**Kick-off: robot to carry a netbook and depth camera**

Our customer, a university laboratory, studies robots that follow people indoors. It needs a small wheeled robot that carries a netbook and a Kinect depth camera. We will build one this year, with no repeat expected. It is a middle-priced job: the money should go into what the researchers use.

**It carries**
- The netbook: 260 by 176 mm, 1.15 kg, with its own battery. It must be usable in place and come off without tools.
- The camera: 0.52 kg, with a bar 282 mm wide that tilts 27 degrees each way. Its foot is 60 by 56 mm, with two M3 threads 36 mm apart. It needs 12 V at 1.1 A, and sees 43 degrees vertically from 0.8 m outward. Its lenses must be at least 550 mm above the floor.
- Another 0.2 kg of the researchers' own equipment.

**Targets**
- At most 750 mm high, to pass under benches, and at most 7 kg, for one person to lift.
- Turns on the spot within a 500 mm circle, loose leads included.
- Reaches 0.4 m/s on hard, dry, somewhat dusty floors, and climbs a 1 in 20 ramp.
- Stays upright when tilted 10 degrees in any direction.
- Runs for 1.5 hours at 22 W, netbook excluded, from the laboratory's 14.4 V nickel-metal-hydride packs. These are charged in place.
- Notices a low obstacle ahead at no more than 10 N of push, and stops before its driven wheels reach a stair edge.
- Has a stop button that a standing person can reach, and that cuts drive power by itself.

The researchers will keep changing the wiring, so it must be easy to see and reach.

We have a general prototype shop with lathes, mills, saws, a press brake, welding and several kinds of 3D printer. Outside firms supply castings, mouldings, gears, springs, cut sheet, circuit boards and finishing.

# The design

**Where the weight stands**

I start with the weight. My parts estimate is 6.0 kg, so with 0.2 kg of equipment the floor carries about 61 N. The camera is high and the netbook wide, so tipping and turning room settle the layout before strength does.

Two driven wheels can turn the robot on the spot. With the axle 120 mm behind the middle of a 335 mm round base, the nose would sweep 167.5 + 120 = 288 mm, a 575 mm circle. That fails, so the axle goes through the middle, with a track of 258 mm. A swivelling caster stands in front and a plain roller 130 mm behind.

I estimate the centre of gravity 200 mm up and 20 mm behind the axle. The rear roller then takes 61 × 20/130 = 9 N and each tyre 26 N. The supports form a diamond, and its nearest edge is about 77 mm from the centre of gravity, so the robot tips at atan(77/200) = 21 degrees.

Four supports on an uneven floor could leave a rigid drive wheel hanging. Each wheel therefore sits in a fork that can drop 25 mm. Its spring pulls 21.6 N at 45.7 mm from the pivot, which gives 21.6 × 45.7/56 = 18 N at the tyre. That is deliberately less than the tyre's load. At the rated thrust of 8.6 N, the weight shift takes 8.6 × 200/130/2 = 6.6 N off each tyre. About 19 N remains, and the fork stays on its stop. Full stall torque would lift it, so the controller ramps the motors.

**A drive in 27 mm**

The bay in the middle holds the camera's battery and the data port. Between its wall and the tyre there are 27 mm. A size 365 motor is 32.6 mm long before any gearbox, so on the axle it would reach into the hub, where the gears belong. I put it behind the wheel. A 16 to 64 tooth belt brings the drive forward, and a planetary stage inside the hub gives 78/12 = 6.5, for 26 in all.

The motor gives 0.0065 N m at about 3,840 rpm. At the wheel that is 0.0065 × 26 × 0.85 = 0.14 N m and 148 rpm, or 0.5 m/s on a 65 mm tyre. The two tyres push with 2 × 0.14/0.0325 = 8.6 N. The ramp needs 61/20 = 3 N plus about 2 N of rolling drag.

The gears are brass, acetal and resin, so no gear runs on its own material. The sun is turned and hobbed, and so are the planets. The hub is printed in resin with its ring gear, because no cutter for internal teeth pays for two wheels. A printed arm can't hold gear centres, so a laser-cut steel plate with reamed holes locates the planet pins, and the arm takes them in oversize holes with epoxy. The hub turns with a sintered bush on a 4 mm steel axle. A 2 mm stainless leg carries the axle's outer end and both suspension stops, which spares the printed arm most of those blows.

**The shell of one robot**

Moulds cannot pay for a single robot. The chassis, top shell, bumper and tailgate are printed in PETG, generally with 2.4 mm walls. The chassis is split in two to fit the printer, then pegged and screwed. The white pieces are sanded and painted.

The bumper wraps the front half and moves 4 mm. Two springs hold it forward with 4.7 N and reach 7.5 N at full travel. It works a switch on each side, then lands on some of the seven knobs on the chassis, so a collision doesn't go through its guide legs. The netbook's corners would still meet a diagonal wall first: slid 9 mm forward against its stops, the netbook reaches 189 mm from the robot's middle, 22 mm outside the bumper. A printed PETG guard is therefore glued to each front corner of the bumper before painting. It reaches 195 mm, 6 mm beyond the netbook, which covers the bumper's 4 mm of travel. Four infrared sensors look down for edges, and switches report a dropped wheel or caster.

**A camera above an open lid**

A camera on the deck, at 238 mm, would be far too low. Masts beside the netbook would stand in the way of hands and plugs. One post behind the lid leaves the keyboard free. It is 35 by 25 mm aluminium tube, sawn and drilled, and its bolts run in turned sleeves so that they can't crush it. A bent acrylic strip 96 mm wide continues to 578 mm and forms the camera's table. The lenses come to about 650 mm. Tilted 12 degrees up, the camera sees from about 0.3 to 2.0 m above the floor at a distance of 2 m.

The strip is the soft part. A 10 N push at the lenses bends it by roughly 12 mm at worst, and the picture will need a moment to settle after a start. A taller tube would be stiffer, but I accept the sway for a simple piece that also leaves the lead a free path.

Under the netbook I considered four pillars. They would carry the load, but the post wants support at two heights, and the boards need somewhere to sit. A box of 5 mm clear acrylic does both: the post is bolted to the rear wall at 131 mm and passes through the deck at 233 mm. The box also shows the wiring. Its walls are laser-cut, tabbed and cemented to a base plate. The 98 mm gap in front is little to work through, so the left wall has a hand opening of 76 by 100 mm. The box stays stiff enough: a 10 N push at the lenses presses on the deck with 10 × 519/102 = 51 N. If the left wall takes half of that, the two 15 mm strips beside its opening bend by about 0.3 mm, and the lenses move 0.3 × 519/102 = 1.5 mm. The rear wall bows by about 0.3 mm under the 41 N at the post's foot bolts, which adds 0.3 × 417/102 = 1.2 mm. Both are small against the mast's own 12 mm. Six screws hold the deck, so it comes off for service once the mast is unbolted and the camera lead's splitter is peeled off the post. Two bent stops keep the netbook from sliding off the front.

**Power, wiring and assembly**

The camera's regulator holds 12 V within 5% only down to 13.6 V, and starting motors could pull a shared pack below that. I use two 14.4 V, 3 Ah packs of 43 Wh each. The camera takes about 15 W with regulator losses, or 23 Wh in 1.5 hours. The base has about 7 W left, or 11 Wh. One pack charges through floor contacts or a side socket, the other through a socket in the frame's rear wall.

The stop button breaks the coil of a self-holding relay that feeds both motor bridges. Releasing it starts nothing. At 455 mm, beside the mast's keys, a standing person would have to stoop for it, so it stands on a stalk, 745 mm up. The stalk is a 3 mm aluminium strip, bent to pass behind the camera's swing. It is bolted to the mast and comes off with it, because the deck lifts off over the post. The button is pressed from above: 61 × 77/745 = 6 N sideways up there tips the robot, but downward it takes 61 × 77/45 = 104 N. A hurried, slanting press can reach those 6 N, so this hazard stays open: presses must be tried on the robot, and the laboratory asked whether a lower button would do. Two ultrasonic rangers under the deck look 30 degrees to each side for obstacles too close for the camera. Motors, belts, tyres, switches, sensors and packs are bought, while the circuit boards are our own. Wheel leads cross to the forks with slack for the drop, and one USB lead is tied to the rear wall.

The chassis halves are joined first and take the rear wheel, caster and floor sensors. The wheel modules are built on the bench and pinned in. Main board, top shell, bumper and batteries follow, then the frame, deck, mast, stalk and camera. The netbook goes on last. To remove it, pull its plugs, slide it 6 mm forward and lift.

**Against the brief**

- Payload: met, with the netbook, camera and 0.2 kg counted in every load above. There is little in reserve.
- Netbook in place and off without tools: met.
- Lens height: met, about 633 mm against 550 mm at the lowest, with the bar tilted fully down.
- Camera tilt: met, 27 degrees each way, but the foam pads that steady the bar must be pulled out before it looks below level.
- Camera supply, 12 V at 1.1 A: to be tested.
- Height: met, 745 mm at the stop button, which leaves 5 mm below the limit for tolerances. The camera's bar reaches about 673 mm when tilted fully up.
- Mass: not shown. The estimate of 6.0 kg looks low: bought parts, acrylic and aluminium alone make about 5.0 kg, and the printed shell, drive, boards and leads add well over 1 kg. Before release the pieces must be summed against the 7 kg limit, the loads above corrected, and the robot weighed.
- Turning circle: met at about 424 mm of the 500 mm allowed. The loose spare lead sets it; the netbook's corners alone need 365 mm, and the bumper's guards 2 × 195 = 390 mm.
- Speed and ramp: met by calculation, 0.5 m/s against 0.4 m/s, and 8.6 N against about 5 N. For that the tyres need a grip of only 5/38 = 0.13, which rubber keeps on a dusty floor.
- Tilt: 21 degrees by estimate; to be tested. The stalk lifts the centre of gravity by about 4 mm, and atan(77/204) is still 21 degrees.
- Running time and charging in place: met by calculation, with 23 and 11 Wh drawn from packs of 43 Wh each. Whether the camera's pack still gives 13.6 V after 1.5 hours is to be tested.
- Push on an obstacle: 7.5 N plus friction at the bumper; to be tested. A wall met diagonally reaches a guard before the netbook, but the push there is in doubt. The switches trip after about 3 mm, at 4.7 + 2.8 × 3/4 = 6.8 N, and a wall at 42 degrees must give 6.8/cos 42° = 9.2 N for that. Friction in the guides can carry it past 10 N, so this is to be tested too. A wall at 60 degrees is missed: it also meets a guard first, and must give 6.8/cos 60° = 13.6 N. Bumper springs of 0.6 mm wire instead of 0.7 mm have about half the force, which makes it 3.5/cos 60° = 7 N plus friction. They must replace the present ones, and the push is to be tested with them.
- Stair edge: missed at full speed. Once the caster is over the edge, braking harder than about 9.81 × 20/200 = 1 m/s² tips the robot forward, so from 0.5 m/s it needs 0.5²/2 = 125 mm. The inner sensors look 138 mm ahead of the axle, which leaves almost nothing for reaction, and the outer ones only 59 mm. From 0.3 m/s it needs 0.3²/2 = 45 mm, but the brief asks for 0.4 m/s. Two distance sensors under the deck must therefore watch the floor in both wheels' tracks, at least 125 mm plus the reaction distance ahead of the caster, and the stop from full speed is to be tested. Their type, their angle past the bumper and a direct lead to the base's controller have still to be worked out. The controller holds the speed to 0.5 m/s, because at their unloaded 5,000 rpm the motors would reach 0.65 m/s. Nothing looks down behind, so the controller allows reverse only over floor just crossed.
- Stop button: met. It cuts drive power by itself, and at 745 mm it is about level with a standing person's hand.
- Wiring in view and in reach: partly met. The frame shows its wiring, and hands reach it through the front and through the left wall. The base's own wiring lies under the top shell. May it stay covered?
- Price: not costed. Parts and shop hours must be priced before release.

The model that follows doesn't have the two floor sensors or the weaker bumper springs yet. They must be in before we release the robot.

design.py (build123d, millimetres) builds the pieces and their assembly, and ends with product, the parts list, where each made piece names the folder of its shop programs. Its other words: bodies: what moves as one, the first standing still; joins: how the copies of a body hold; joints: a tree, each at 0 in the pose drawn; stops: copies that meet at the end of a range; couples: gears, screws, belts and cables; followers: pushed along until they touch; rolls: how it runs on the floor; springs: their two ends; cables: drawn only; order: each copy with the way it comes from, and how far; show: about six seconds of the product at work; along: threaded on before the wire is fixed; yearly: how many are made in a year; spec: the ratings, loads, sizes and flows of such a product; drives: what moves each axis; tools: tool points with their payload. Part 1 of 4:

FILE: design.py
"""Laboratory robot: a round two-wheeled base, an acrylic frame, a netbook and a Kinect on a mast.

The origin lies on the floor under the middle of the axle. The bumper faces -y; +x is the robot's left.
"""

import math

from build123d import *


# ---------------------------------------------------------------- base: skin
BODY_R = 166
BODY_TOP_R = 164.5
SHOULDER = 7
UNDER = 15  # underside above the floor
SEAM = 39  # between grey chassis and white shell
TOP = 78
WALL = 2.4
FLOOR = UNDER + WALL
CEILING = TOP - WALL
SLIP, GLUE = 0.3, 0.06  # play between printed pieces, and round a glued pin
SPLIT_Y = -6  # the chassis is two halves, each small enough for the printer
BED_TURN = 45  # large pieces lie corner to corner on the printer's bed
CORNER_BREAK = 1
NOSE_R, NOSE_TOP = 156, 42  # chassis under the bumper
BAY_X, BAY_Y = 92, -3
BAY_WALL = BAY_X + WALL
SILL = 20  # the tailgate stands on it
GATE_Y, GROOVE_TOP = 124, 67  # its grooves
BUMPER_R, BUMPER_LOW = 167.5, 12
BUMPER_CORNER, BUMPER_CROWN = (164.3, 72.5), (110, 79)  # radius and height of shoulder and crown
BUMPER_SHOULDER, BUMPER_DOME, BUMPER_BLEND = 11, 300, 1.6
BUMPER_CUT = (-46, 37)  # its rear corners are cut off from this y at the rim to this height
BUMPER_EDGE = (170, -10), (70, -38), (0, -90)  # its rear edge: side, inner end, nose of the grip
BUMPER_TRAVEL, BUMPER_SWING = 4, 0.8  # mm and degrees
SCOOP_R, SCOOP_CENTRE, SCOOP_Y, SCOOP_SLOPE = 65, -17, -31, 7  # finger recess ahead of the buttons
WALL_EYES = ((-57.5, 7), (-45.5, 21))  # bearing from the nose and width of the wall sensor's openings
WALL_EYE_Z, WALL_EYE_H = 57, 6
WALL_SENSOR_TURN, WALL_SENSOR_R, WALL_SENSOR_EAR, WALL_SENSOR_TOP = -50, 146, 14, 63
RECEIVER_Y, RECEIVER_Z, RECEIVER_PAD, RECEIVER_SCREW_X = -141, 76.6, 3.6, 6
BUTTON_Y, BUTTON_XS, LAMP_OFFSET = -19, (-40, 0, 40), -14
BUTTON_W, BUTTON_D, KEY_TRAVEL, KEY_PLAY = 16, 9, 0.3, 0.6
SERIAL_AT, SERIAL_Z = (-136, 77), 66
JACK_TURN, JACK_Z = 120, 54  # charging socket
MOUNTS = ((111.5, 10), (111.5, 84))  # bosses for the frame

# ---------------------------------------------------------------- base: inside
PILOT, PILOT_SMALL = 2.5, 1.9  # for 2.9 and 2.2 thread-forming screws
CLEAR, CLEAR_SMALL = 3.4, 2.6
REAR_POSTS, FRONT_POSTS = ((106, 104), (155, 8)), ((83, -23),)  # screws of the top shell
POST_SEAT = SEAM - 3
JOIN_SCREWS, JOIN_PEG = ((83, 29), (83, 39)), (50, 30)  # x and z
WELL_X, WELL_FRONT, WELL_REAR = 141.6, -36, 60  # wheel opening in the floor
PACK = (142, 90, 26)  # base battery
PACK_Y = -56
PACK_ROOF, PACK_CONTACT, PACK_CONTACT_AT = 44.1, (13, 8), (54, -86)
DOOR_T, DOOR_SCREW = 2, (78.5, -60)
CAMERA_PACK, CAMERA_PACK_Y, RIB_TOP = (142, 47, 46), 70, 19.4
CAMERA_PLUG_AT = (-42, CAMERA_PACK_Y - CAMERA_PACK[1] / 2, 56)
STRAP_T, STRAP_W, STRAP_SCREW_X, STRAP_END, STRAP_Z = 1.5, 20, 80, 86, 24
STRAP_SEAT, CLINCH_D = UNDER + 3, 4.2
STRAP_PAD, STRAP_PAD_SQUEEZE = (120, 18, 4), 1.2
STRAP_PAD_Z = RIB_TOP + CAMERA_PACK[2] - STRAP_PAD_SQUEEZE
PORT_Z, PORT_SCREW_X = 54, 23.5  # D-sub 25: fixing centres 47
PORT_SHELL = (42.2, 10.7)  # D-sub 25: the rear shell's trapezium, 41.3 over its rounded corners
GUIDES, GUIDE_RIBS = ((75, -125), (106, -76)), ((25, -59), (13, 0))  # legs of the bumper; length and bearing of their ribs
GUIDE_PLAYS, GUIDE_FOOT = (SLIP, 1.2), 12  # the rear pair is loose, so that a blow from the side swings the bumper
BUFFER_TURNS, BUFFER_D, BUFFER_TOP = (-65, -45, -22, 0, 22, 45, 65), 12, 21  # knobs on the rim that take a collision off the legs
GUIDE_D, SPIGOT_D, SPIGOT_END = 9, 6.5, UNDER - 0.4
BUMPER_SPRING = dict(wire=0.7, outer=9, active_coils=12, free_length=29)
BUMPER_SPRING_Z, BUMPER_SPRING_Y, SPRING_CUP = 28, -60, WELL_FRONT - WALL + 0.8
BUMPER_SPRING_L = round(SPRING_CUP - BUMPER_SPRING_Y, 1)
# Each spring waits in a trough, squeezed behind two keepers, until the bumper's blade comes down between them and takes it over.
TROUGH_W, TROUGH_WALL, TROUGH_TOP, KEEPER_Y = BUMPER_SPRING["outer"] + 2 * SLIP, 2, 33, BUMPER_SPRING_Y - 1
BLADE_RAMP, BLADE_ROOF = 4, 4
CLIFF_R, CLIFF_TURNS, CLIFF_Z, CLIFF_HOLE_X = 145, (-66, -18, 18, 66), 20.1, 10  # the outer pair looks at the wheels' tracks; the seats lie on a layer of the print
CONTACT, CONTACT_AT, CONTACT_TAG, CONTACT_NECK = (27, 12, 0.5), (31, -114), (4, 9), 3
SPEAKER_AT, SPEAKER_D, SPEAKER_Z = (-102, -96), 20, 18.3
CASTER_Y, CASTER_TRAIL, CASTER_DROP = -130, 6, 10
CASTER_WELL, CASTER_SEAT, CASTER_SOCKET, SOCKET_D, KEEL_TOP = 21, 36.6, 55.8, 14, 54
THRUST_WASHER, STRIKER = (8.4, 16, 1.6), (8.4, 24, 2)
STEM_D, STEM_LOW, STEM_TOP = 8, 25, 71
ROLLER_D, ROLLER_W, ROLLER_BORE, ROLLER_EDGE = 24, 12, 3.1, 1.5
ROLLER_PIN = (3, 20)
REAR_ROLLER_Y, REAR_FORK_SCREW = 130, 23
PIVOT_CLIP = dict(groove=3.2, seat=0.7, outside=7, thick=0.6)  # DIN 6799 3.2
CASTER_CLIP = dict(groove=6, seat=0.75, outside=12, thick=0.7)  # DIN 6799 6
STRIKER_Z = CASTER_SOCKET + CASTER_DROP + CASTER_CLIP["thick"]
PIN_CHAMFER = 0.4

# ---------------------------------------------------------------- boards
PCB, BOARD_CORNER = 1.6, 2
MAIN_BOARD, MAIN_AT = (146, 76), (0, -58, 48.9)
MAIN_HOLES = ((-66, -32), (66, -32), (-66, 32), (66, 32), (0, 32))
BUTTON_BOARD, BUTTON_BOARD_Z, BUTTON_HOLES = (128, 20), 67, ((-21, 6), (21, 6))
CLIFF_BOARD, CLIFF_BOARD_Y = (27, 18), 4
RANGER_BOARD, RANGER_BOARD_AT = (62, 50), (-55, 74)
RANGER_BOARD_HOLES = ((-27, -21), (27, -21), (-27, 21), (27, 21))
REGULATOR_BOARD, REGULATOR_AT, REGULATOR_HOLES = (30, 56), (-106, 77), ((-10.5, -24), (10.5, 24))
SPACER_H = 4
# where the harnesses plug in, from each board's origin
MAIN_PLUGS = {
    "left bump": (67, -22), "left outer cliff": (67, -13), "left wheel": (67, 2), "charging socket": (67, 17),
    "right bump": (-67, -22), "right outer cliff": (-67, -13), "right wheel": (-67, 2), "serial socket": (-67, 17),
    "speaker": (-53, -32), "right inner cliff": (-40, -32), "bumper": (-20, -32), "caster": (6, -32), "contacts": (22, -32),
    "left inner cliff": (36, -32), "battery": (52, -32), "bay": (22, 14), "buttons": (54, 21),
}
BUTTON_PLUG, CLIFF_PLUG = (MAIN_PLUGS["buttons"][0], -2), (0, 9)
RANGER_PLUGS = {"regulator": (-14, -19), "right ranger": (2, -19), "left ranger": (15, -19), "blue key": (-8, 20), "yellow key": (4, 20)}
NANO_AT, NANO_MOUTH, NANO_Z = (-8, 1), -24.5, 92.5  # its USB mini-B socket faces -x
ANGLED_PLUG, ANGLED_RELIEF = (12, 12, 7.6), 15
REGULATOR_PLUGS = {"battery": (1, 22), "serial": (-10.5, 10), "camera": (-8, 22), "ranger board": (3.5, -23)}

# ---------------------------------------------------------------- wheel module
# Places are (y, z); sizes named _X are distances from the robot's middle plane.
WHEEL_D, TYRE_W, TYRE_BORE, TRACK = 65, 16, 58.7, 258  # the tyre measures WHEEL_D once it is stretched onto the hub
AXLE = (0, WHEEL_D / 2)
PIVOT, HORN = (56, 24), (64, 70)
SWING = 26  # degrees; the wheel drops 25


def dropped(aft, up):
    """The place on the fork that lies so far from the pivot once the wheel has dropped."""
    turn = math.radians(SWING)
    return PIVOT[0] + aft * math.cos(turn) + up * math.sin(turn), PIVOT[1] - aft * math.sin(turn) + up * math.cos(turn)


BELT_PITCH, BELT_W, BELT_TEETH, BELT_CENTRES = 2, 6, 94, 51.72  # GT2
PULLEY_TEETH, MOTOR_PULLEY_TEETH = 64, 16
MOTOR_ANGLE = 24
MOTOR = (BELT_CENTRES * math.cos(math.radians(MOTOR_ANGLE)), AXLE[1] + BELT_CENTRES * math.sin(math.radians(MOTOR_ANGLE)))
MOTOR_D, MOTOR_L, MOTOR_SHAFT, MOTOR_SCREW_R = 27.7, 32.6, 2.3, 8  # can size 365
BELT_TAKE_UP = 0.6  # the motor slides so far each way
MODULE, SUN_TEETH, PLANET_TEETH, RING_TEETH, SHIFT, ADDENDUM = 0.7, 12, 33, 78, 0.3, 0.9
SUN_BACKLASH, PLANET_BACKLASH, RING_BACKLASH = 0.06, 0.14, 0.12
PLANET_R = MODULE * (SUN_TEETH + PLANET_TEETH) / 2
COVER_X, ARM_X, MOTOR_X, POCKET_X, CARRIER_X, LEG_X = 95.5, 109, 112, 114.5, 119.5, 139
COVER_T, LEG_T = 2, 2
PULLEY_X, BELT_X, DISC_X = 98.2, 102.3, 110
SUN_X, GEAR_X, WEB_X = 102, 120, 129
SUN_L, SUN_SHANK, SUN_FLAT, SUN_FLAT_L, SUN_FACE = 24.5, 7, 3, 9.5, 6.7
PLANET_W, PLANET_BORE, PLANET_PIN, GEAR_LEAD_IN = 6.5, 3.1, (3, 14), 0.3
# A reamed steel plate holds the planets' pins round the axle; the printed arm takes them in epoxy, with room for the printer's scatter.
CARRIER_PLATE_X, CARRIER_T, CARRIER_ARM_R, CARRIER_HUB_R, PIN_PRESS, PIN_ROOM = 126.7, 2, 4.5, 9, 0.02, 0.4
PLANET_PIN_X = CARRIER_PLATE_X + CARRIER_T - PLANET_PIN[1]
SHIELD_R, SEAL_GAP, SKIRT_L = 28.9, 0.4, 1.5  # the hub's skirt runs round a shield on the arm: a labyrinth, packed with grease
TYRE_LIP, TYRE_RIBS = 0.8, 24
HUB_D, DISC_D, DISC_SLOTS, ENCODER_SCREW_R = 60, 38, 32, 34
AXLE_D, AXLE_PLAY, AXLE_X, AXLE_END = 4, 0.04, 96.6, (3, 2.4)
BUSH = (4, 8, 8)
CASE_R, CASE_MOTOR_R = 24, 12
COVER_SCREWS = ((-24.5, 47), (40, 25), (63.5, 46))
# The steel fork leg bears both stops: its tail stands on a seat under load, its knee lands on a ledge at full drop.
TAIL, TAIL_R, TAIL_SEAT, KNEE, LEG_R, LEDGE_YS = (76, 26), 4, 20, dropped(-30, 0), 5.6, (30, 38)
BRIDGE_R, LEG_SCREWS = 4.5, (dropped(-14, 0), (71, 26.5))
FINGER, FINGER_X = (17, 16), 98.6  # works the drop switch
PIN_D, PIN_TIP, PIN_X, LUG_X = 4, 2.2, 88, 146.5
SPRING_X, ANCHOR, ANCHOR_RIB, HORN_D = 103.5, (-44, 66), 6.5, 8
# The springs are weaker than the load on the wheels, so that the forks stay on their seats when the robot pulls away.
# Their free and fitted lengths are taken between the horns; each open hook, 5.4 inside, reaches 6.7 further, round the root of its horn's groove
WHEEL_SPRING = dict(wire=1, outer=7, active_coils=57, free_length=74)  # 18 N at each tyre
SPRING_SLOPE = math.atan2(HORN[1] - ANCHOR[1], HORN[0] - ANCHOR[0])
WHEEL_SPRING_L = round(math.dist(HORN, ANCHOR) - HORN_D, 1)

# ---------------------------------------------------------------- lever microswitch 20 x 10
# It trips 8.8 +- 0.8 from its holes and takes 1.2 more, so four are set by a screw; the fifth bears only the dropped caster's weight.
SWITCH_T, SWITCH_PITCH = 6.4, 9.5
SETTING_GAP, SETTING_OUT = 1, 2.8  # under and over a setting screw's head
LEVER_HINGE, LEVER_L, LEVER_T = (-8.6, 7.6), 16, 0.3
LEVER_FREE, LEVER_BOTTOM, LEVER_TOUCH = 12.5, -0.4, 14
LEVER_OUT = LEVER_HINGE[1] + LEVER_T / 2 + 0.02
DROP_SWITCH = (PIVOT[0] + FINGER[0] + LEVER_TOUCH + LEVER_HINGE[0], PIVOT[1] + FINGER[1] + SETTING_OUT + LEVER_OUT)
BUMP_SWITCH = (GUIDES[0][0] + LEVER_TOUCH + LEVER_HINGE[0], GUIDES[0][1] + GUIDE_D / 2 + SETTING_OUT + BUMPER_TRAVEL + LEVER_OUT, 45.9)
CASTER_SWITCH = (-SOCKET_D / 2, CASTER_Y + 6 + LEVER_TOUCH + LEVER_HINGE[0], STRIKER_Z - CASTER_DROP - LEVER_OUT)

# ---------------------------------------------------------------- acrylic frame
SHEET, THIN = 5, 3  # extruded sheet, ISO 7823-2: within 5%
SLOT_PLAY, SLOT_RELIEF = 0.2, 0.6  # each side of a tab; radius at a slot's corners, against cracks
FRAME_X, FRAME_FRONT, FRAME_REAR = 128, -4, 112
PLATE_TOP, DECK_TOP = TOP + SHEET, 238
DECK_Z = DECK_TOP - SHEET
UPRIGHT_H = DECK_Z - PLATE_TOP
WINDOW_X, WINDOW_Y = 49, 42
SIDE_FEET, SIDE_TABS, SIDE_SCREW = ((22, 42), (56, 76)), ((14, 34), (74, 94)), 54  # along y
FRONT_FEET, FRONT_TABS, FRONT_SCREW = ((68, 98),), ((57, 73), (103, 117)), 89  # along x
REAR_FEET, REAR_TABS, REAR_SCREW = ((30, 60), (85, 105)), ((40, 62),), 90  # along x
WAVE_T = 0.5  # a wave washer, drawn flat
NUT_DEPTH = 12  # from an upright's top edge to its captive nut
DECK_R, DECK_CENTRES = 150, (0, 30)
DECK_HOLE, DECK_HOLE_D = (62, 84), 22  # for cables and plugs
PLATE_HOLE, PLATE_HOLE_D = (78, 96), 12
HOLE_M2, HOLE_M3, HOLE_M4, HOLE_M6 = 2.4, 3.6, 4.5, 6.6
LEDGE, LEDGE_Z = (36, 62), 116
STOP_X, STOP_W, STOP_Y, STOP_TOP, STOP_SCREW_Y, STOP_FOOT = 82, 25, -146, 271, -113, 44
HANGER_AT, HANGER_TURN, HANGER_W, HANGER_FOOT, HANGER_SCREWS = (33, -137.5), 30, 22, 42, (17, 33)  # the cans stay behind the bumper when it is pushed in
HANGER_HEAD, RANGER_Z = (52, 27), 118
RANGER, RANGER_HOLE, CAN_D, CAN_L, CAN_PITCH = (45, 20), (20.5, 8), 16, 12, 26  # HC-SR04
RANGER_SPACER = 2
WIRE_SLEEVE, WIRE_SLEEVE_AT, WIRE_SLEEVE_X = (4.6, 5.2, 14), (-14, -92, 130), 3.6
POST, POST_WALL, POST_TOP = (35, 25), 1.5, 460
POST_Y = FRAME_REAR - SHEET - POST[1] / 2
BOLT_X, FOOT_BOLT_Z, SPARE_HOLE_Z, MAST_BOLT_ZS = 8, 131, 111, (402, 430)
# A sleeve keeps each bolt from crushing the post; it goes in through the rear wall, and its spigot sits in the front one
SLEEVE_D, SLEEVE_BORE, SLEEVE_L, SLEEVE_SPIGOT, SLEEVE_PLAY, SLEEVE_CHAMFER = 8, 4.3, POST[1] - POST_WALL, (5.9, 1.3), 0.1, 0.3
MAST_W, MAST_LOW, MAST_TOP, MAST_NOSE = 96, 390, 578, 58
SHELF, SHELF_Z, SHELF_CABLE_X = (194, 45), 438, 36
SHELF_TOP, STOP_THREAD = SHELF_Z + SHEET, 9
PANEL_Y, PANEL_KEY_XS, PANEL_LEAD_X = 133, (-52, -31), -9  # the stop switch's lead passes the shelf
# The stalk carries the stop switch behind the camera's swing; its heights are above the floor
STALK_T, STALK_W, STALK_X, STALK_LOW, STALK_TOP = 3, 22, -30, 478, 728
STALK_SCREW_ZS, STALK_BENDS, STALK_BACK, STALK_BUTTON_Y, STALK_TIE_Z = (490, 540), (556, 600), 35, 163, 650
STALK_REAR = FRAME_REAR + STALK_BACK + STALK_T
FUSE_AT, FUSE_LEAN, FUSE_PAD_D, FUSE_PAD_T = (57, 188), 28, 38, 1
SIDE_HOLES = ((88, 146), (30, 218))  # in the right wall, for the leads of the fuse and the serial plug
HAND_HOLE, HAND_HOLE_AT = (76, 100), (54, 149)  # in the left wall
CAMERA_JACK_AT, CAMERA_JACK_D, CAMERA_JACK_FLATS, CAMERA_JACK_L = (-92, 165), 12, 11, 14  # charges the camera battery
CAMERA_JACK_TAGS, CAMERA_JACK_TAG = {"pin": 0, "sleeve": -4, "switch": 4}, (2.2, 0.4, 4.5)
TIE_MOUNTS, TIED_LEAD = ((-70, 135), (48, 127)), 6.5  # the first holds the USB lead so far from the wall
SPARE_PLUGS = (-168, 118, 96), (-112, 100, 271)  # the ends of a lead that is not in use
SPLITTER, SPLITTER_Z = (10, 16, 36), 300  # of the camera's lead

# ---------------------------------------------------------------- netbook
BOOK_W, BOOK_L, BOOK_CORNER = 260, 176, 10
HINGE = (42, 259.5)
# The bumper's guards stand under the netbook's front corners, as these lie when it has slid against its stops
GUARD_AT = (BOOK_W / 2 - BOOK_CORNER, -STOP_Y - THIN - BOOK_CORNER)
GUARD_TURN, GUARD_REACH = math.degrees(math.atan2(*GUARD_AT)), math.hypot(*GUARD_AT)
GUARD_LEAD, GUARD_ZS = 6, (16, 34)  # so far beyond the netbook; below the wall sensor's view
BOOK_SLOPE, LID_LEAN, LID_SPARE = 4.4, 8.5, 0.7  # the lid opens so much further before it meets the post's bolts
KEY_PLANE, LID_GAP, LID_T, LID_L = 4, 5.3, 6, 172  # from the hinge's axis
KNUCKLE_X, KNUCKLE_W = 95, 30
SCREEN, SCREEN_LOW = (221, 129), 16
KEYS, KEY_PITCH, KEYS_Y = (246, 97), 17.4, -66
USB_YS, USB_Z = (-46, -24), 251.5
MONITOR_SOCKET, MONITOR_AT = (16, 7, 6), (-1, 252)
POWER_KEY, POWER_KEY_AT = (18, 4), (108, -12.5)
STATUS_LAMPS_AT, STATUS_PITCH = (96, -173), 7.5
WEBCAM_Y, SHUTTER = LID_L - 12, (16, 2.4)
PLUG_GRIP = 0.02  # by which a socket's springs press on each side of its plug

# ---------------------------------------------------------------- Kinect
TILT_AXIS, TILT_UP, TILT_RANGE = (90, 610), 12, 27
BAR_FRONT_W, BAR_REAR_W, BAR_D, BAR_LOW, BAR_HIGH = 282, 206, 58, 21, 56
LENS_XS, LENS_D, LENS_Z, BAR_LAMP_X = (-59, -9, 16), 19, 41, -35
FOOT, FOOT_Z, FOOT_TOP = (60, 56), 598, 617
FOOT_SCREWS, FOOT_THREAD = ((0, 18), (0, -18)), 7.4  # two of the foot's mounting holes, tapped M3 for this use
PEG, PEG_AT = (3, 30), (-48, 24, 14)
CRADLE_Y, CRADLE_BASE, CRADLE_RIM, CRADLE_TOP = 87, (56, 50), (72, 68), 610
CRADLE_SEAM = (596.8, 0.8, 0.5)  # height, width and depth
CRADLE_PIN, CRADLE_PIN_X, CRADLE_PIN_OUT = (4, 14), 22, 4.5  # two dowels in the mast keep the camera's heading
TAPE, TAPE_X = (44, 30, 0.3), 4
PAD_T, PAD_R, PAD_W, PAD_LEG, PAD_X, PAD_Y = 4, 5.5, 46, 34, 30, 68
FERRITE_AT = (0, 137, 546)

ADD, CUT = Mode.ADD, Mode.SUBTRACT
LOW = (Align.CENTER, Align.CENTER, Align.MIN)
SIDES = (1, -1)  # left, right


# ================================================================ features that many pieces share
def mirrored(spots):
    """Each spot and its twin on the robot's other side."""
    return [(side * spot[0], *spot[1:]) for side in SIDES for spot in spots]


def polar(r, turn):
    """The place at radius r, turn degrees from the nose toward the left."""
    return r * math.sin(math.radians(turn)), -r * math.cos(math.radians(turn))


def place(origin, z=(0, 0, 1), x=None):
    return Location(Plane(origin, x_dir=x, z_dir=z))


def block(x0, x1, y0, y1, z0, z1, mode=ADD, both=False):
    middle = [((x0 + x1) / 2, (y0 + y1) / 2, (z0 + z1) / 2)]
    with Locations(*(mirrored(middle) if both else middle)):
        Box(abs(x1 - x0), abs(y1 - y0), abs(z1 - z0), mode=mode)


def rounds(axis, spots, d, start, end, mode=ADD, both=False):
    """Bosses or holes along an axis; each spot gives the other two coordinates."""
    mid = (start + end) / 2
    middles = [{"x": (mid, a, b), "y": (a, mid, b), "z": (a, b, mid)}[axis] for a, b in spots]
    with Locations(*(mirrored(middles) if both else middles)):
        Cylinder(d / 2, abs(end - start), rotation={"x": (0, 90, 0), "y": (90, 0, 0), "z": (0, 0, 0)}[axis], mode=mode)


def lead_in(spots, d, z, way, size=0.4):
    """A chamfer at the mouth of upright holes that open toward way (1 is up)."""
    with Locations(*[place((x, y, z - way * size), (0, 0, way)) for x, y in spots]):
        Cone(d / 2, d / 2 + size, size, align=LOW, mode=CUT)


def spun(points):
    """A body of revolution about z from its (radius, height) outline."""
    with BuildSketch(Plane.XZ) as outline:
        Polygon(*points, align=None)
    revolve(outline.sketch, Axis.Z)


def band(*circles):
    """The face that a band encloses round circles (centre, radius), given anticlockwise."""
    touches = []
    for (a, ra), (b, rb) in zip(circles, circles[1:] + circles[:1]):
        out = math.atan2(b[1] - a[1], b[0] - a[0]) - math.acos((ra - rb) / math.dist(a, b))
        touches.append([(c[0] + r * math.cos(out), c[1] + r * math.sin(out)) for c, r in ((a, ra), (b, rb))])
    with BuildSketch() as face:
        with BuildLine():
            for (start, end), (following, _) in zip(touches, touches[1:] + touches[:1]):
                Line(start, end)
                TangentArc(end, following, tangent=Vector(end) - Vector(start))
        make_face()
    return face.sketch


def gear_face(teeth, shift, thinner, dedendum=1.25, addendum=ADDENDUM):
    """Involute teeth of 20 degrees, one centred on +x."""
    pressure, pitch_r = math.radians(20), MODULE * teeth / 2
    base_r = pitch_r * math.cos(pressure)
    root_r, tip_r = pitch_r + MODULE * (shift - dedendum), pitch_r + MODULE * (shift + addendum)
    involute = lambda angle: math.tan(angle) - angle
    thickness = MODULE * (math.pi / 2 + 2 * shift * math.tan(pressure)) - thinner
    half = lambda r: thickness / (2 * pitch_r) + involute(pressure) - involute(math.acos(min(base_r / r, 1)))
    start_r = max(root_r, base_r)
    radii = (start_r, (start_r + tip_r) / 2, tip_r)
    with BuildSketch() as face:
        with BuildLine():
            for k in range(teeth):
                point = lambda r, way, n=k: Vector(r, 0).rotate(Axis.Z, math.degrees(2 * math.pi * n / teeth + way * half(r)))
                for way in (-1, 1):
                    ThreePointArc(*[point(r, way) for r in radii])
                    if root_r < base_r:
                        Line(point(root_r, way), point(base_r, way))
                Line(point(tip_r, -1), point(tip_r, 1))
                Line(point(root_r, 1), point(root_r, -1, k + 1))
        make_face()
    return face.sketch


def on_the_bed(part):
    with BuildPart() as turned:
        add(part, rotation=(0, 0, BED_TURN))
    return turned.part


def other_hand(part):
    with BuildPart() as twin:
        add(mirror(part, Plane.YZ, mode=Mode.PRIVATE))
    return twin.part


# ================================================================ base
def body_skin(inset, low):
    """The drum that top shell and tailgate are cut from."""
    with BuildPart() as drum:
        with BuildSketch(Plane.XZ) as profile:
            waist = [(BODY_R - inset, SEAM)] if low < SEAM else []
            Polygon((0, low), (BODY_R - inset, low), *waist, (BODY_TOP_R - inset, TOP - inset), (0, TOP - inset), align=None)
            fillet(profile.vertices().group_by(Axis.Y)[-1].sort_by(Axis.X)[-1], SHOULDER - inset)
        revolve(axis=Axis.Z)
    return drum.part


def bumper_skin(inset, low, slimmer=0):
    """The dome that the bumper, and the shell's lip under it, are cut from."""
    corner = (BUMPER_CORNER[0] - inset - slimmer, BUMPER_CORNER[1] - 0.9 * inset)
    crown = (BUMPER_CROWN[0], BUMPER_CROWN[1] - inset)
    with BuildPart() as dome:
        with BuildSketch(Plane.XZ) as profile:
            Polygon((0, BUMPER_LOW), (BUMPER_R - inset - slimmer, BUMPER_LOW), corner, crown, (0, crown[1]), align=None)
            fillet(profile.vertices().sort_by_distance(corner)[0], BUMPER_SHOULDER - inset)
            fillet(profile.vertices().sort_by_distance(crown)[0], BUMPER_DOME)
        revolve(axis=Axis.Z)
        if low > BUMPER_LOW:
            split(bisect_by=Plane.XY.offset(low))
    return dome.part


def behind_bumper(shift, slimmer=0):
    """All that lies behind the bumper's rear edge when this is moved back by shift."""
    side, inner, nose = [(max(x - slimmer, 0), y + shift) for x, y in BUMPER_EDGE]
    with BuildPart() as room:
        with BuildSketch() as plan:
            with BuildLine():
                Polyline(inner, side, (side[0], 2 * BODY_R), (-side[0], 2 * BODY_R), (-side[0], side[1]), (-inner[0], inner[1]))
                ThreePointArc((-inner[0], inner[1]), nose, inner)
            make_face()
            fillet([v for v in plan.vertices() if abs(abs(v.X) - inner[0]) < 0.1], 14)
        extrude(amount=2 * TOP)
    return room.part


def scoop(grow):
    """The finger recess: a round dish that deepens toward the nose."""
    with BuildPart() as dish:
        rounds("z", [(0, SCOOP_CENTRE)], 2 * (SCOOP_R + grow), SEAM, TOP + 2)
        split(bisect_by=Plane(Location((0, SCOOP_Y, TOP - grow), (SCOOP_SLOPE, 0, 0))))
    return dish.part


def tray(radius, top):
    """Floor and rim of a chassis half."""
    spun([(0, UNDER), (radius - 4, UNDER), (radius, UNDER + 4), (radius, top), (radius - WALL, top), (radius - WALL, UNDER + 5), (radius - 5, FLOOR), (0, FLOOR)])


def break_corners(x, y, way):
    """Chamfers the two upright corners where a half round ends; they face way along y."""
    for side in SIDES:
        split(bisect_by=Plane((side * (x - CORNER_BREAK), y, 0), z_dir=(-side, -way, 0)))


def shell_posts(spots):
    """Posts for the top shell's screws, counterbored from below."""
    rounds("z", spots, 10, UNDER, SEAM, both=True)
    rounds("z", spots, 6.6, UNDER, POST_SEAT, CUT, both=True)
    rounds("z", spots, CLEAR, POST_SEAT, SEAM, CUT, both=True)


def make_rear_chassis():
    """Cargo bay, wheel housings and the grey skirt."""
    switch_holes = [(DROP_SWITCH[0] + way * SWITCH_PITCH / 2, DROP_SWITCH[1]) for way in SIDES]
    fork_screws = [(0, REAR_ROLLER_Y + way * REAR_FORK_SCREW) for way in SIDES]
    strap_boss, spare_boss = [(STRAP_SCREW_X, CAMERA_PACK_Y)], [(STRAP_SCREW_X, 16)]
    bay_end = math.sqrt((BODY_R - WALL - 1.5) ** 2 - BAY_WALL**2)
    pack_front, pack_rear = [CAMERA_PACK_Y + way * (CAMERA_PACK[1] / 2 + SLIP) for way in (-1, 1)]
    with BuildPart() as chassis:
        tray(BODY_R, SEAM - SLIP)
        split(bisect_by=Plane((0, SPLIT_Y, 0), z_dir=(0, 1, 0)))
        break_corners(BODY_R, SPLIT_Y, -1)
        block(-BAY_X, BAY_X, GATE_Y, BODY_R + 1, SILL, SEAM, CUT)
        # cargo bay: side walls, front wall, grooves of the tailgate
        with BuildSketch(Plane.YZ.offset(BAY_X), Plane.YZ.offset(-BAY_WALL)):
            Polygon((SPLIT_Y, UNDER), (bay_end, UNDER), (bay_end + 3, SILL), (bay_end + 3, SEAM - SLIP), (bay_end, SEAM - SLIP), (bay_end, CEILING - 6), (bay_end - 6, CEILING), (SPLIT_Y, CEILING), align=None)
        extrude(amount=WALL)
        block(-BAY_X, BAY_X, SPLIT_Y, BAY_Y, UNDER, CEILING)
        for y in (GATE_Y - SLIP - WALL, GATE_Y + WALL + SLIP):
            block(BAY_X - 4, BAY_X, y, y + WALL, UNDER, GROOVE_TOP, both=True)
        # ribs of the bay's floor, and fences for the camera battery
        with BuildSketch(Plane.XY.offset(FLOOR)):
            with Locations((0, (BAY_Y + pack_rear) / 2)):
                Rectangle(1.6, pack_rear - BAY_Y)
                for turn in (-32, 32):
                    Rectangle(170, 1.6, rotation=turn)
            with Locations((0, CAMERA_PACK_Y)):
                Rectangle(2 * BAY_X, 1.6)
        extrude(amount=RIB_TOP - FLOOR)
        for y in (pack_front - WALL, pack_rear):
            block(-BAY_X + 18, BAY_X - 18, y, y + WALL, UNDER, STRAP_Z)
        rounds("z", strap_boss + spare_boss, 11, UNDER, STRAP_Z, both=True)
        rounds("z", spare_boss, PILOT, UNDER + 1, STRAP_Z, CUT, both=True)
        rounds("z", strap_boss, 7.6, UNDER, STRAP_SEAT, CUT, both=True)
        rounds("z", strap_boss, HOLE_M3, STRAP_SEAT, STRAP_Z, CUT, both=True)
        # wheel openings, with the fork leg's ledge and seat
        block(BAY_WALL, WELL_X, SPLIT_Y, WELL_REAR, UNDER, FLOOR, CUT, both=True)
        block(LEG_X + 0.2, WELL_X, *LEDGE_YS, UNDER, PIVOT[1] - LEG_R, both=True)
        block(WELL_X, WELL_X + WALL, SPLIT_Y, LEDGE_YS[1], UNDER, 27, both=True)
        block(GEAR_X, WELL_X, TAIL[0] - 6, TAIL[0] + 6, FLOOR, TAIL_SEAT, both=True)
        block(BAY_WALL, LEG_X + LEG_T, TAIL[0] + 6, TAIL[0] + 6 + WALL, FLOOR, 26, both=True)
        block(WELL_X, BODY_R - 1, SPLIT_Y, SPLIT_Y + WALL, UNDER + 3.5, SEAM - SLIP, both=True)
        # lugs of the swing arms' pins
        block(WELL_X, LUG_X, PIVOT[0] - 6, PIVOT[0] + 8, UNDER, PIVOT[1] + 7, both=True)
        block(PIN_X, COVER_X - SLIP, PIVOT[0] - 6, PIVOT[0] + 6, UNDER, PIVOT[1] + 6, both=True)
        rounds("x", [PIVOT], PIN_D + 0.15, PIN_X, LUG_X, CUT, both=True)
        # pads of the drop switches
        block(PIN_X - 1, COVER_X - SLIP, DROP_SWITCH[0] - 9, DROP_SWITCH[0] + 9, DROP_SWITCH[1] - 3.5, DROP_SWITCH[1] + 3.5, both=True)
        rounds("x", switch_holes, PILOT_SMALL, PIN_X - 1, COVER_X, CUT, both=True)
        # rear wheel
        block(-10.5, 10.5, REAR_ROLLER_Y - 16.5, REAR_ROLLER_Y + 16.5, UNDER, FLOOR, CUT)
        rounds("z", fork_screws, 8, UNDER, STRAP_Z)
        rounds("z", fork_screws, PILOT, UNDER, STRAP_Z - 1, CUT)
        # joint with the front half, and the bay's port
        rounds("y", JOIN_SCREWS, CLEAR, SPLIT_Y, BAY_Y, CUT, both=True)
        rounds("y", [JOIN_PEG], 6 + SLIP, SPLIT_Y, BAY_Y, CUT, both=True)
        block(-PORT_SCREW_X - 5, PORT_SCREW_X + 5, BAY_Y, BAY_Y + 4, PORT_Z - 8, PORT_Z + 8)
        d_shell(SPLIT_Y, BAY_Y + 4, CUT, -SLIP, PORT_SHELL, Plane((0, 0, PORT_Z), LEFT, AFT))  # D-sub 25 cut-out
        rounds("y", [(PORT_SCREW_X, PORT_Z)], PILOT, SPLIT_Y, BAY_Y + 4, CUT, both=True)
        shell_posts(REAR_POSTS)
    return on_the_bed(chassis.part)


def cliff_places(z=0):
    return [Location((*polar(CLIFF_R, turn), z), (0, 0, turn)) for turn in CLIFF_TURNS]


def buffer_reach(turn):
    """The radius at which the bumper's skirt meets a buffer, pushed straight back or swung from that side."""
    skirt = BUMPER_R - WALL - (BUFFER_TOP - BUMPER_LOW) * (BUMPER_R - BUMPER_CORNER[0]) / (BUMPER_CORNER[1] - 0.9 * WALL - BUMPER_LOW)
    across, back = polar(BUMPER_TRAVEL, abs(turn))
    return math.floor(10 * (skirt - max(-back, (across - back) / 2) - 0.05)) / 10


def make_front_chassis():
    """Battery well, caster socket, and seats of board, sensors and bumper."""
    pack_x, pack_front, pack_rear = PACK[0] / 2 + 0.5, PACK_Y - PACK[1] / 2 - 0.5, PACK_Y + PACK[1] / 2 + 0.5
    board_bosses = [(MAIN_AT[0] + x, MAIN_AT[1] + y) for x, y in MAIN_HOLES]
    bump_holes = [(BUMP_SWITCH[0] + way * SWITCH_PITCH / 2, BUMP_SWITCH[1]) for way in SIDES]
    caster_holes = [(CASTER_SWITCH[1] + way * SWITCH_PITCH / 2, CASTER_SWITCH[2]) for way in SIDES]
    caster, spring_x, spring = [(0, CASTER_Y)], GUIDES[1][0], [(GUIDES[1][0], BUMPER_SPRING_Z)]
    trough, blade_slot = TROUGH_W / 2 + TROUGH_WALL, WALL / 2 + GUIDE_PLAYS[1]
    buffers = [polar(buffer_reach(turn) - BUFFER_D / 2, turn) for turn in BUFFER_TURNS]
    with BuildPart() as chassis:
        rounds("z", buffers, BUFFER_D, UNDER, BUFFER_TOP)
        rounds("z", [(0, 0)], 2 * (NOSE_R - 2), FLOOR, BUFFER_TOP, CUT)
        tray(NOSE_R, NOSE_TOP)
        split(bisect_by=Plane((0, SPLIT_Y, 0), z_dir=(0, -1, 0)))
        break_corners(NOSE_R, SPLIT_Y, 1)
        # battery well, open below, with a vented roof
        block(-pack_x - WALL, pack_x + WALL, pack_front - WALL, SPLIT_Y, UNDER, PACK_ROOF)
        block(-BAY_WALL, BAY_WALL, pack_rear, SPLIT_Y, UNDER, PACK_ROOF)
        rounds("z", [DOOR_SCREW], 11, UNDER, 26, both=True)
        block(-pack_x, pack_x, pack_front, pack_rear, UNDER, UNDER + PACK[2] + 0.2, CUT)
        rounds("z", [DOOR_SCREW], PILOT, UNDER, 25, CUT, both=True)
        with Locations((0, PACK_Y, PACK_ROOF)):
            with GridLocations(24, 30, 4, 2):
                Cylinder(8, 8, mode=CUT)
        with Locations((*PACK_CONTACT_AT, PACK_ROOF)):
            Box(PACK_CONTACT[0] + SLIP, PACK_CONTACT[1] + SLIP, 8, mode=CUT)
        rounds("z", board_bosses, 7, PACK_ROOF, MAIN_AT[2])
        rounds("z", board_bosses, PILOT, PACK_ROOF - 2, MAIN_AT[2], CUT)
        # joint with the rear half
        block(pack_x + WALL, BAY_X, SPLIT_Y - 11, SPLIT_Y, UNDER, PACK_ROOF, both=True)
        rounds("y", JOIN_SCREWS, PILOT, SPLIT_Y - 9, SPLIT_Y, CUT, both=True)
        with Locations(*[place((x, SPLIT_Y, z), (0, 1, 0)) for x, z in mirrored([JOIN_PEG])]):
            Cone(3, 2.6, BAY_Y - SPLIT_Y, align=LOW)
        # wheel openings, and the horns that the wheel springs hook on
        block(BAY_WALL, WELL_X, WELL_FRONT, SPLIT_Y, UNDER, FLOOR, CUT, both=True)
        block(BAY_X, 150, WELL_FRONT - WALL, WELL_FRONT, UNDER + 1.5, NOSE_TOP, both=True)
        block(WELL_X, WELL_X + WALL, WELL_FRONT, SPLIT_Y, UNDER, 27, both=True)
        with BuildSketch(Plane.YZ.offset(BAY_WALL - ANCHOR_RIB), Plane.YZ.offset(-BAY_WALL)):
            Polygon((-66, UNDER), (SPLIT_Y, UNDER), (SPLIT_Y, PACK_ROOF), (-24, PACK_ROOF), (ANCHOR[0] + 5, ANCHOR[1] + 4.5), (ANCHOR[0] - 5, ANCHOR[1] + 4.5), align=None)
        extrude(amount=ANCHOR_RIB)
        rounds("x", [ANCHOR], HORN_D, BAY_WALL, SPRING_X + 5, both=True)
        rounds("x", [ANCHOR], HORN_D + 2.6, SPRING_X + 3.8, SPRING_X + 5, both=True)
        with Locations(*[place((side * SPRING_X, *ANCHOR), (1, 0, 0)) for side in SIDES]):
            Torus(HORN_D / 2, 1.3, mode=CUT)
        # bumper: slots of its legs, troughs of its springs, pedestals of its switches
        with BuildSketch(Plane.XY.offset(UNDER)):
            for (x, y), play in zip(GUIDES, GUIDE_PLAYS):
                with Locations(*mirrored([(x, y + (BUMPER_TRAVEL + play) / 2)])):
                    SlotOverall(SPIGOT_D + BUMPER_TRAVEL + play, SPIGOT_D + 2 * play, rotation=90)
        extrude(amount=WALL, mode=CUT)
        block(spring_x - trough, spring_x + trough, KEEPER_Y - TROUGH_WALL, WELL_FRONT - WALL, FLOOR, TROUGH_TOP, both=True)
        rounds("y", spring, TROUGH_W, KEEPER_Y, SPRING_CUP, CUT, both=True)
        block(spring_x - TROUGH_W / 2, spring_x + TROUGH_W / 2, KEEPER_Y, WELL_FRONT - WALL, BUMPER_SPRING_Z, TROUGH_TOP, CUT, both=True)
        block(spring_x - blade_slot, spring_x + blade_slot, KEEPER_Y - TROUGH_WALL, BUMPER_SPRING_Y + BUMPER_TRAVEL + 3, FLOOR, TROUGH_TOP, CUT, both=True)
        block(BUMP_SWITCH[0] - 8.5, BUMP_SWITCH[0] + 8.5, BUMP_SWITCH[1] - 4, BUMP_SWITCH[1] + 5, UNDER, BUMP_SWITCH[2], both=True)
        rounds("z", bump_holes, PILOT_SMALL, BUMP_SWITCH[2] - 8, BUMP_SWITCH[2], CUT, both=True)
        # caster: well, socket, and the keel that braces it on the battery well and carries the drop switch
        rounds("z", caster, 2 * (CASTER_WELL + 2), UNDER, CASTER_SEAT + WALL)
        with BuildSketch(Plane.YZ):
            nose, tail = CASTER_Y - CASTER_WELL - 0.5, pack_front - WALL
            Polygon((nose, UNDER), (tail, UNDER), (tail, PACK_ROOF), (tail - 6, KEEL_TOP), (CASTER_Y - SOCKET_D / 2 - 1, KEEL_TOP), (nose, CASTER_SEAT + WALL), align=None)
        extrude(amount=SOCKET_D / 2, both=True)
        rounds("z", caster, 2 * CASTER_WELL, UNDER, CASTER_SEAT, CUT)
        rounds("z", caster, SOCKET_D - 1, KEEL_TOP, CASTER_SOCKET)
        rounds("x", caster_holes, PILOT_SMALL, CASTER_SWITCH[0], CASTER_SWITCH[0] + 8, CUT)
        rounds("z", caster, STEM_D + 0.25, CASTER_SEAT, CASTER_SOCKET, CUT)
        lead_in(caster, STEM_D + 0.25, CASTER_SEAT, -1)
        # cliff sensors: a window between two bosses
        with Locations(*cliff_places(UNDER)):
            Box(11.6, 7.2, WALL, align=LOW, mode=CUT)
            with GridLocations(2 * CLIFF_HOLE_X, 1, 2, 1):
                Cylinder(2.8, CLIFF_Z - UNDER, align=LOW)
                Cylinder(PILOT_SMALL / 2, CLIFF_Z - UNDER, align=LOW, mode=CUT)
        # tags of the charging contacts, and the speaker's ring and grille
        block(CONTACT_AT[0] - 1.5, CONTACT_AT[0] + 1.5, CONTACT_AT[1] - 2.5, CONTACT_AT[1] + 2.5, UNDER, FLOOR, CUT, both=True)
        rounds("z", [SPEAKER_AT], SPEAKER_D + 3.6, UNDER, FLOOR + 3)
        rounds("z", [SPEAKER_AT], SPEAKER_D + SLIP, SPEAKER_Z, FLOOR + 3, CUT)
        rounds("z", [SPEAKER_AT], SPEAKER_D - 3, FLOOR, SPEAKER_Z, CUT)
        with Locations((*SPEAKER_AT, UNDER)):
            with GridLocations(4.6, 1, 3, 1):
                Box(2, 11, WALL, align=LOW, mode=CUT)
        shell_posts(FRONT_POSTS)
    return on_the_bed(chassis.part)


def make_top_shell():
    posts, step = REAR_POSTS + FRONT_POSTS, BUMPER_TRAVEL + 1
    lip, swing_room = WALL + 1.3, 1.4  # it runs under the bumper
    board_bosses = [(x, BUTTON_Y + y) for x, y in BUTTON_HOLES]
    with BuildPart() as shell:
        add(body_skin(0, SEAM) & behind_bumper(step, swing_room))
        add((bumper_skin(lip, NOSE_TOP + 1, swing_room) & behind_bumper(-4)) - behind_bumper(step + WALL, swing_room))
        add((body_skin(WALL, SEAM - 1) & behind_bumper(step + WALL, swing_room)) - scoop(WALL), mode=CUT)
        add(bumper_skin(lip + WALL, BUMPER_LOW, swing_room) - behind_bumper(step + WALL + 1, swing_room) - scoop(WALL), mode=CUT)
        add(scoop(0), mode=CUT)
        block(-BAY_X, BAY_X, BAY_Y, BODY_R + 1, SEAM, TOP, CUT)
        # screw bosses, and the bosses of the frame's inserts
        rounds("z", posts, 8, SEAM, CEILING + 1, both=True)
        rounds("z", posts, PILOT, SEAM, SEAM + 9, CUT, both=True)
        rounds("z", MOUNTS, 9, TOP - 9, CEILING + 1, both=True)
        rounds("z", MOUNTS, 4, TOP - 7, TOP, CUT, both=True)
        # buttons and lamps
        with BuildSketch(Plane.XY.offset(CEILING)):
            with Locations(*[(x, BUTTON_Y) for x in BUTTON_XS]):
                SlotOverall(BUTTON_W + 2 * SLIP, BUTTON_D + 2 * SLIP)
                with Locations((LAMP_OFFSET, 0)):
                    Circle(1.7)
        extrude(amount=WALL, mode=CUT)
        rounds("z", board_bosses, 6, BUTTON_BOARD_Z + PCB, CEILING + 1)
        rounds("z", board_bosses, PILOT_SMALL, BUTTON_BOARD_Z + PCB, CEILING, CUT)
        # notch of the serial socket in the right rim
        with BuildSketch(Plane.XY.offset(SERIAL_Z - WALL), mode=Mode.PRIVATE) as surround:
            add(band((SERIAL_AT, 8.5 + WALL), ((1.2 * SERIAL_AT[0], 1.2 * SERIAL_AT[1]), 8.5 + WALL)))
        add(extrude(surround.sketch, TOP, mode=Mode.PRIVATE) & body_skin(1, SEAM))
        with BuildSketch(Plane.XY.offset(SERIAL_Z)):
            add(band((SERIAL_AT, 8.5), ((1.2 * SERIAL_AT[0], 1.2 * SERIAL_AT[1]), 8.5)))
        extrude(amount=TOP, mode=CUT)
        rounds("z", [SERIAL_AT], 11.2, SERIAL_Z - WALL, SERIAL_Z, CUT)
        # seat of the charging socket
        with Locations(jack_place()):
            with Locations((0, 0, -3)):
                Cylinder(8, 3, align=LOW)
                Cylinder(4.1, 3, align=LOW, mode=CUT)
            Cylinder(5.6, 5, align=LOW, mode=CUT)
    return on_the_bed(shell.part)


def jack_place():
    return place((*polar(BODY_R - 2.6, JACK_TURN), JACK_Z), (*polar(1, JACK_TURN), 0), (0, 0, 1))


def wall_sensor_place():
    return Location((*polar(WALL_SENSOR_R, WALL_SENSOR_TURN), WALL_SENSOR_TOP), (0, 0, WALL_SENSOR_TURN))


def make_bumper():
    inside = bumper_skin(WALL / 2, BUMPER_LOW)
    receiver, (spring_x, leg_y) = [(0, RECEIVER_Y)], GUIDES[1]
    spring_low, spring_top = BUMPER_SPRING_Z - TROUGH_W / 2, BUMPER_SPRING_Z + TROUGH_W / 2
    with BuildPart() as legs:  # legs with their ribs, and the sensors' bosses
        rounds("z", GUIDES, GUIDE_D, FLOOR, TOP + 2, both=True)
        for (x, y), (length, bearing) in zip(GUIDES, GUIDE_RIBS):
            with Locations(Location((x, y, NOSE_TOP + 12), (0, 0, bearing)), Location((-x, y, NOSE_TOP + 12), (0, 0, 180 - bearing))):
                Box(length, WALL, 30, align=(Align.MIN, Align.CENTER, Align.MIN))
        with Locations(wall_sensor_place()):
            with GridLocations(2 * WALL_SENSOR_EAR, 1, 2, 1):
                Cylinder(3, 20, align=LOW)
                Cylinder(PILOT_SMALL / 2, 6.5, align=LOW, mode=CUT)
        add(inside, mode=Mode.INTERSECT)
    with BuildPart() as bumper:
        add(bumper_skin(0, BUMPER_LOW))
        add(behind_bumper(0), mode=CUT)
        fillet(bumper.edges(Select.NEW).filter_by(lambda edge: edge.center().Z > BUMPER_LOW + 1), BUMPER_BLEND)
        add(bumper_skin(WALL, BUMPER_LOW), mode=CUT)
        with BuildSketch(Plane.YZ):
            Polygon((BUMPER_CUT[0], BUMPER_LOW), (BUMPER_EDGE[0][1], BUMPER_LOW), (BUMPER_EDGE[0][1], BUMPER_CUT[1]), align=None)
        extrude(amount=BUMPER_R + 1, both=True, mode=CUT)
        add(legs.part)
        rounds("z", GUIDES[1:], GUIDE_FOOT, FLOOR, FLOOR + 3, both=True)
        rounds("z", GUIDES, SPIGOT_D, SPIGOT_END, FLOOR, both=True)
        rounds("y", [(GUIDES[0][0], BUMP_SWITCH[2] + SWITCH_T / 2)], PILOT_SMALL, GUIDES[0][1] - 3, GUIDES[0][1] + GUIDE_D / 2, CUT, both=True)
        # blades that bear on the springs, with a ramp below and a finger above
        with BuildSketch(Plane.YZ.offset(spring_x), Plane.YZ.offset(-spring_x)):
            Polygon((leg_y, spring_low - BLADE_RAMP), (BUMPER_SPRING_Y - BLADE_RAMP, spring_low - BLADE_RAMP), (BUMPER_SPRING_Y, spring_low), (BUMPER_SPRING_Y, spring_top),
                    (BUMPER_SPRING_Y + BLADE_ROOF, spring_top), (BUMPER_SPRING_Y + BLADE_ROOF, spring_top + WALL), (leg_y, NOSE_TOP), align=None)
        extrude(amount=WALL / 2, both=True)
        rounds("z", GUIDES, PILOT, SPIGOT_END, UNDER + 11, CUT, both=True)
        # pad of the infrared receiver
        rounds("z", receiver, 23, RECEIVER_Z - RECEIVER_PAD, RECEIVER_Z)
        rounds("z", receiver, 23, RECEIVER_Z, TOP + 2, CUT)
        rounds("z", receiver, 18, RECEIVER_Z - 2 * RECEIVER_PAD, RECEIVER_Z - RECEIVER_PAD, CUT)
        rounds("z", receiver, 6, RECEIVER_Z - RECEIVER_PAD, RECEIVER_Z, CUT)
        rounds("z", [(RECEIVER_SCREW_X, RECEIVER_Y)], HOLE_M2, RECEIVER_Z - RECEIVER_PAD, RECEIVER_Z, CUT, both=True)
        # openings of the wall sensor
        for turn, width in WALL_EYES:
            with BuildSketch(Plane((*polar(BUMPER_R - 8, turn), WALL_EYE_Z), x_dir=(0, 0, 1), z_dir=(*polar(1, turn), 0))):
                RectangleRounded(WALL_EYE_H, width, 1)
            extrude(amount=10, mode=CUT)
    return on_the_bed(bumper.part)


def make_corner_guard():
    """A knob faired into the bumper's rim, drawn at the nose."""
    low, high = GUARD_ZS
    with BuildPart() as guard:
        with BuildSketch(Plane.XY.offset(low)):
            add(band((polar(153, -11), 6), ((0, -GUARD_REACH), BOOK_CORNER + GUARD_LEAD), (polar(153, 11), 6)))
        extrude(amount=high - low)
        for end in (0, -1):
            chamfer(guard.edges().group_by(Axis.Z)[end], CORNER_BREAK)
        add(bumper_skin(0, BUMPER_LOW), mode=CUT)
    return guard.part


def make_tailgate():
    """The removable rear wall of the bay."""
    half, web = BAY_X - SLIP, BAY_X - 4 - SLIP
    with BuildPart() as gate:
        add(body_skin(0, SILL))
        add(body_skin(WALL, SILL - 1), mode=CUT)
        with BuildPart():
            block(web - WALL, web, GATE_Y, BODY_R, SILL, TOP, both=True)
            add(body_skin(1, SILL), mode=Mode.INTERSECT)
        block(-half, half, GATE_Y, BODY_R + 1, SILL, TOP, Mode.INTERSECT)
        block(web, half, GATE_Y, GATE_Y + WALL, SILL, CEILING + 1, both=True)
        rounds("z", [(0, 0)], 2 * (BODY_R - 24), SILL, TOP, CUT)
    return gate.part


def make_battery_door():
    with BuildPart() as door:
        with BuildSketch():
            RectangleRounded(PACK[0] + 6, PACK[1] + 6, 4)
            with Locations((0, DOOR_SCREW[1] - PACK_Y)):
                SlotOverall(2 * DOOR_SCREW[0] + 12, 12)
        extrude(amount=DOOR_T)
        rounds("z", [(DOOR_SCREW[0], DOOR_SCREW[1] - PACK_Y)], CLEAR, 0, DOOR_T, CUT, both=True)
    return door.part


def make_base_button():
    with BuildPart() as button:
        with BuildSketch():
            SlotOverall(BUTTON_W + 3, BUTTON_D + 3)
        extrude(amount=CEILING - KEY_PLAY - BUTTON_BOARD_Z - PCB - 5)
        with BuildSketch():
            SlotOverall(BUTTON_W, BUTTON_D)
        extrude(amount=4.8)
        chamfer(button.edges().group_by(Axis.Z)[-1], 0.5)
    return button.part


def bent_strip(points, thickness, radius, width):
    """A strip along y whose middle line runs through points (x, z), with bends of that inside radius."""
    with BuildLine() as middle:
        FilletPolyline(*points, radius=radius + thickness / 2)
    with BuildSketch(Plane.XZ) as edge:
        trace(middle.edges(), thickness)
    extrude(edge.sketch, width / 2, both=True)


def make_charging_contact():
    length, width, t = CONTACT
    with BuildPart() as contact:
        bent_strip([(0, CONTACT_TAG[1]), (0, t / 2), (CONTACT_NECK, t / 2)], t, t, CONTACT_TAG[0])
        block(CONTACT_NECK, length, -width / 2, width / 2, 0, t)
    return contact.part


def strap_corners():
    """The middle line of the camera battery's strap."""
    leg, top = CAMERA_PACK[0] / 2 + SLIP + STRAP_T / 2, STRAP_PAD_Z + STRAP_PAD[2] - STRAP_Z + STRAP_T / 2
    return [(-STRAP_END, STRAP_T / 2), (-leg, STRAP_T / 2), (-leg, top), (leg, top), (leg, STRAP_T / 2), (STRAP_END, STRAP_T / 2)]

def make_battery_strap():
    with BuildPart() as strap:
        bent_strip(strap_corners(), STRAP_T, STRAP_T, STRAP_W)
        rounds("z", [(STRAP_SCREW_X, 0)], CLINCH_D, 0, STRAP_T, CUT, both=True)
    return strap.part


def make_strap_pad():  # takes up the battery's tolerance
    with BuildPart() as pad:
        with BuildSketch():
            RectangleRounded(*STRAP_PAD[:2], 3)
        extrude(amount=STRAP_PAD[2])
    return pad.part


# ================================================================ caster and rear wheel
def roller_cheeks(y, outline):
    """Two cheeks with the holes of a roller's pin."""
    cheek = Plane.YZ.offset(-ROLLER_PIN[1] / 2) * outline
    extrude(cheek, ROLLER_PIN[1], dir=(1, 0, 0))
    rounds("x", [(y, ROLLER_D / 2)], ROLLER_D + 2, -ROLLER_W / 2 - 0.5, ROLLER_W / 2 + 0.5, CUT)
    rounds("x", [(y, ROLLER_D / 2)], ROLLER_PIN[0] + GLUE, -ROLLER_PIN[1] / 2, ROLLER_PIN[1] / 2, CUT)


FORK_TOP = CASTER_SEAT - THRUST_WASHER[2]


def make_caster_fork():
    """It bears on a small greased washer, so that it swivels under load."""
    with BuildPart() as fork:
        rounds("z", [(0, 0)], 32, STEM_LOW, FORK_TOP)
        roller_cheeks(CASTER_TRAIL, band(((CASTER_TRAIL, ROLLER_D / 2), 4.5), ((8, STEM_LOW), 3), ((-7, STEM_LOW), 3)))
        rounds("z", [(0, 0)], STEM_D + GLUE, STEM_LOW, FORK_TOP, CUT)
        lead_in([(0, 0)], STEM_D + GLUE, FORK_TOP, 1)
    return fork.part


def make_rear_wheel_holder():
    with BuildPart() as holder:
        with BuildSketch(Plane.XY.offset(UNDER - WALL)):
            RectangleRounded(ROLLER_PIN[1], 2 * REAR_FORK_SCREW + 10, 5)
        extrude(amount=WALL)
        roller_cheeks(0, band(((0, ROLLER_D / 2), 4.5), ((13, UNDER), 3), ((10, 24), 3), ((-10, 24), 3), ((-13, UNDER), 3)))
        rounds("z", [(0, way * REAR_FORK_SCREW) for way in SIDES], CLEAR, 0, UNDER, CUT)
    return holder.part


def make_caster_wheel():
    with BuildPart() as roller:
        Cylinder(ROLLER_D / 2, ROLLER_W, align=LOW)
        chamfer(roller.edges().filter_by(GeomType.CIRCLE), ROLLER_EDGE)
        rounds("z", [(0, 0)], ROLLER_BORE, 0, ROLLER_W, CUT)
    return roller.part


def grooved_pin(d, length, grooves, clip):
    """A chamfered pin with the grooves of E-clips, each given by its lower side."""
    with BuildPart() as pin:
        Cylinder(d / 2, length, align=LOW)
        chamfer(pin.edges().filter_by(GeomType.CIRCLE), PIN_CHAMFER)
        for z in grooves:
            rounds("z", [(0, 0)], d + 1, z, z + clip["seat"], CUT)
            rounds("z", [(0, 0)], clip["groove"], z, z + clip["seat"])
    return pin.part


STEM_L = STEM_TOP - STEM_LOW
STEM_GROOVES = (STRIKER_Z - CASTER_CLIP["seat"] - STEM_LOW, STRIKER_Z + STRIKER[2] + 0.1 - STEM_LOW)


def make_caster_stem():
    """Between its two clips lies the striker, a large washer that meets the switch in the last millimetres of the drop."""
    return grooved_pin(STEM_D, STEM_L, STEM_GROOVES, CASTER_CLIP)


# ================================================================ wheel module
def motor_screws():
    across = Vector(0, MOTOR_SCREW_R).rotate(Axis.Z, MOTOR_ANGLE)
    return [(MOTOR[0] + way * across.X, MOTOR[1] + way * across.Y) for way in SIDES]


def planet_places(centre=AXLE, first=MOTOR_ANGLE):
    return [(centre[0] + PLANET_R * math.cos(a), centre[1] + PLANET_R * math.sin(a)) for a in (math.radians(first + 120 * k) for k in range(3))]


ENCODER_SCREW = (AXLE[0], AXLE[1] + ENCODER_SCREW_R)
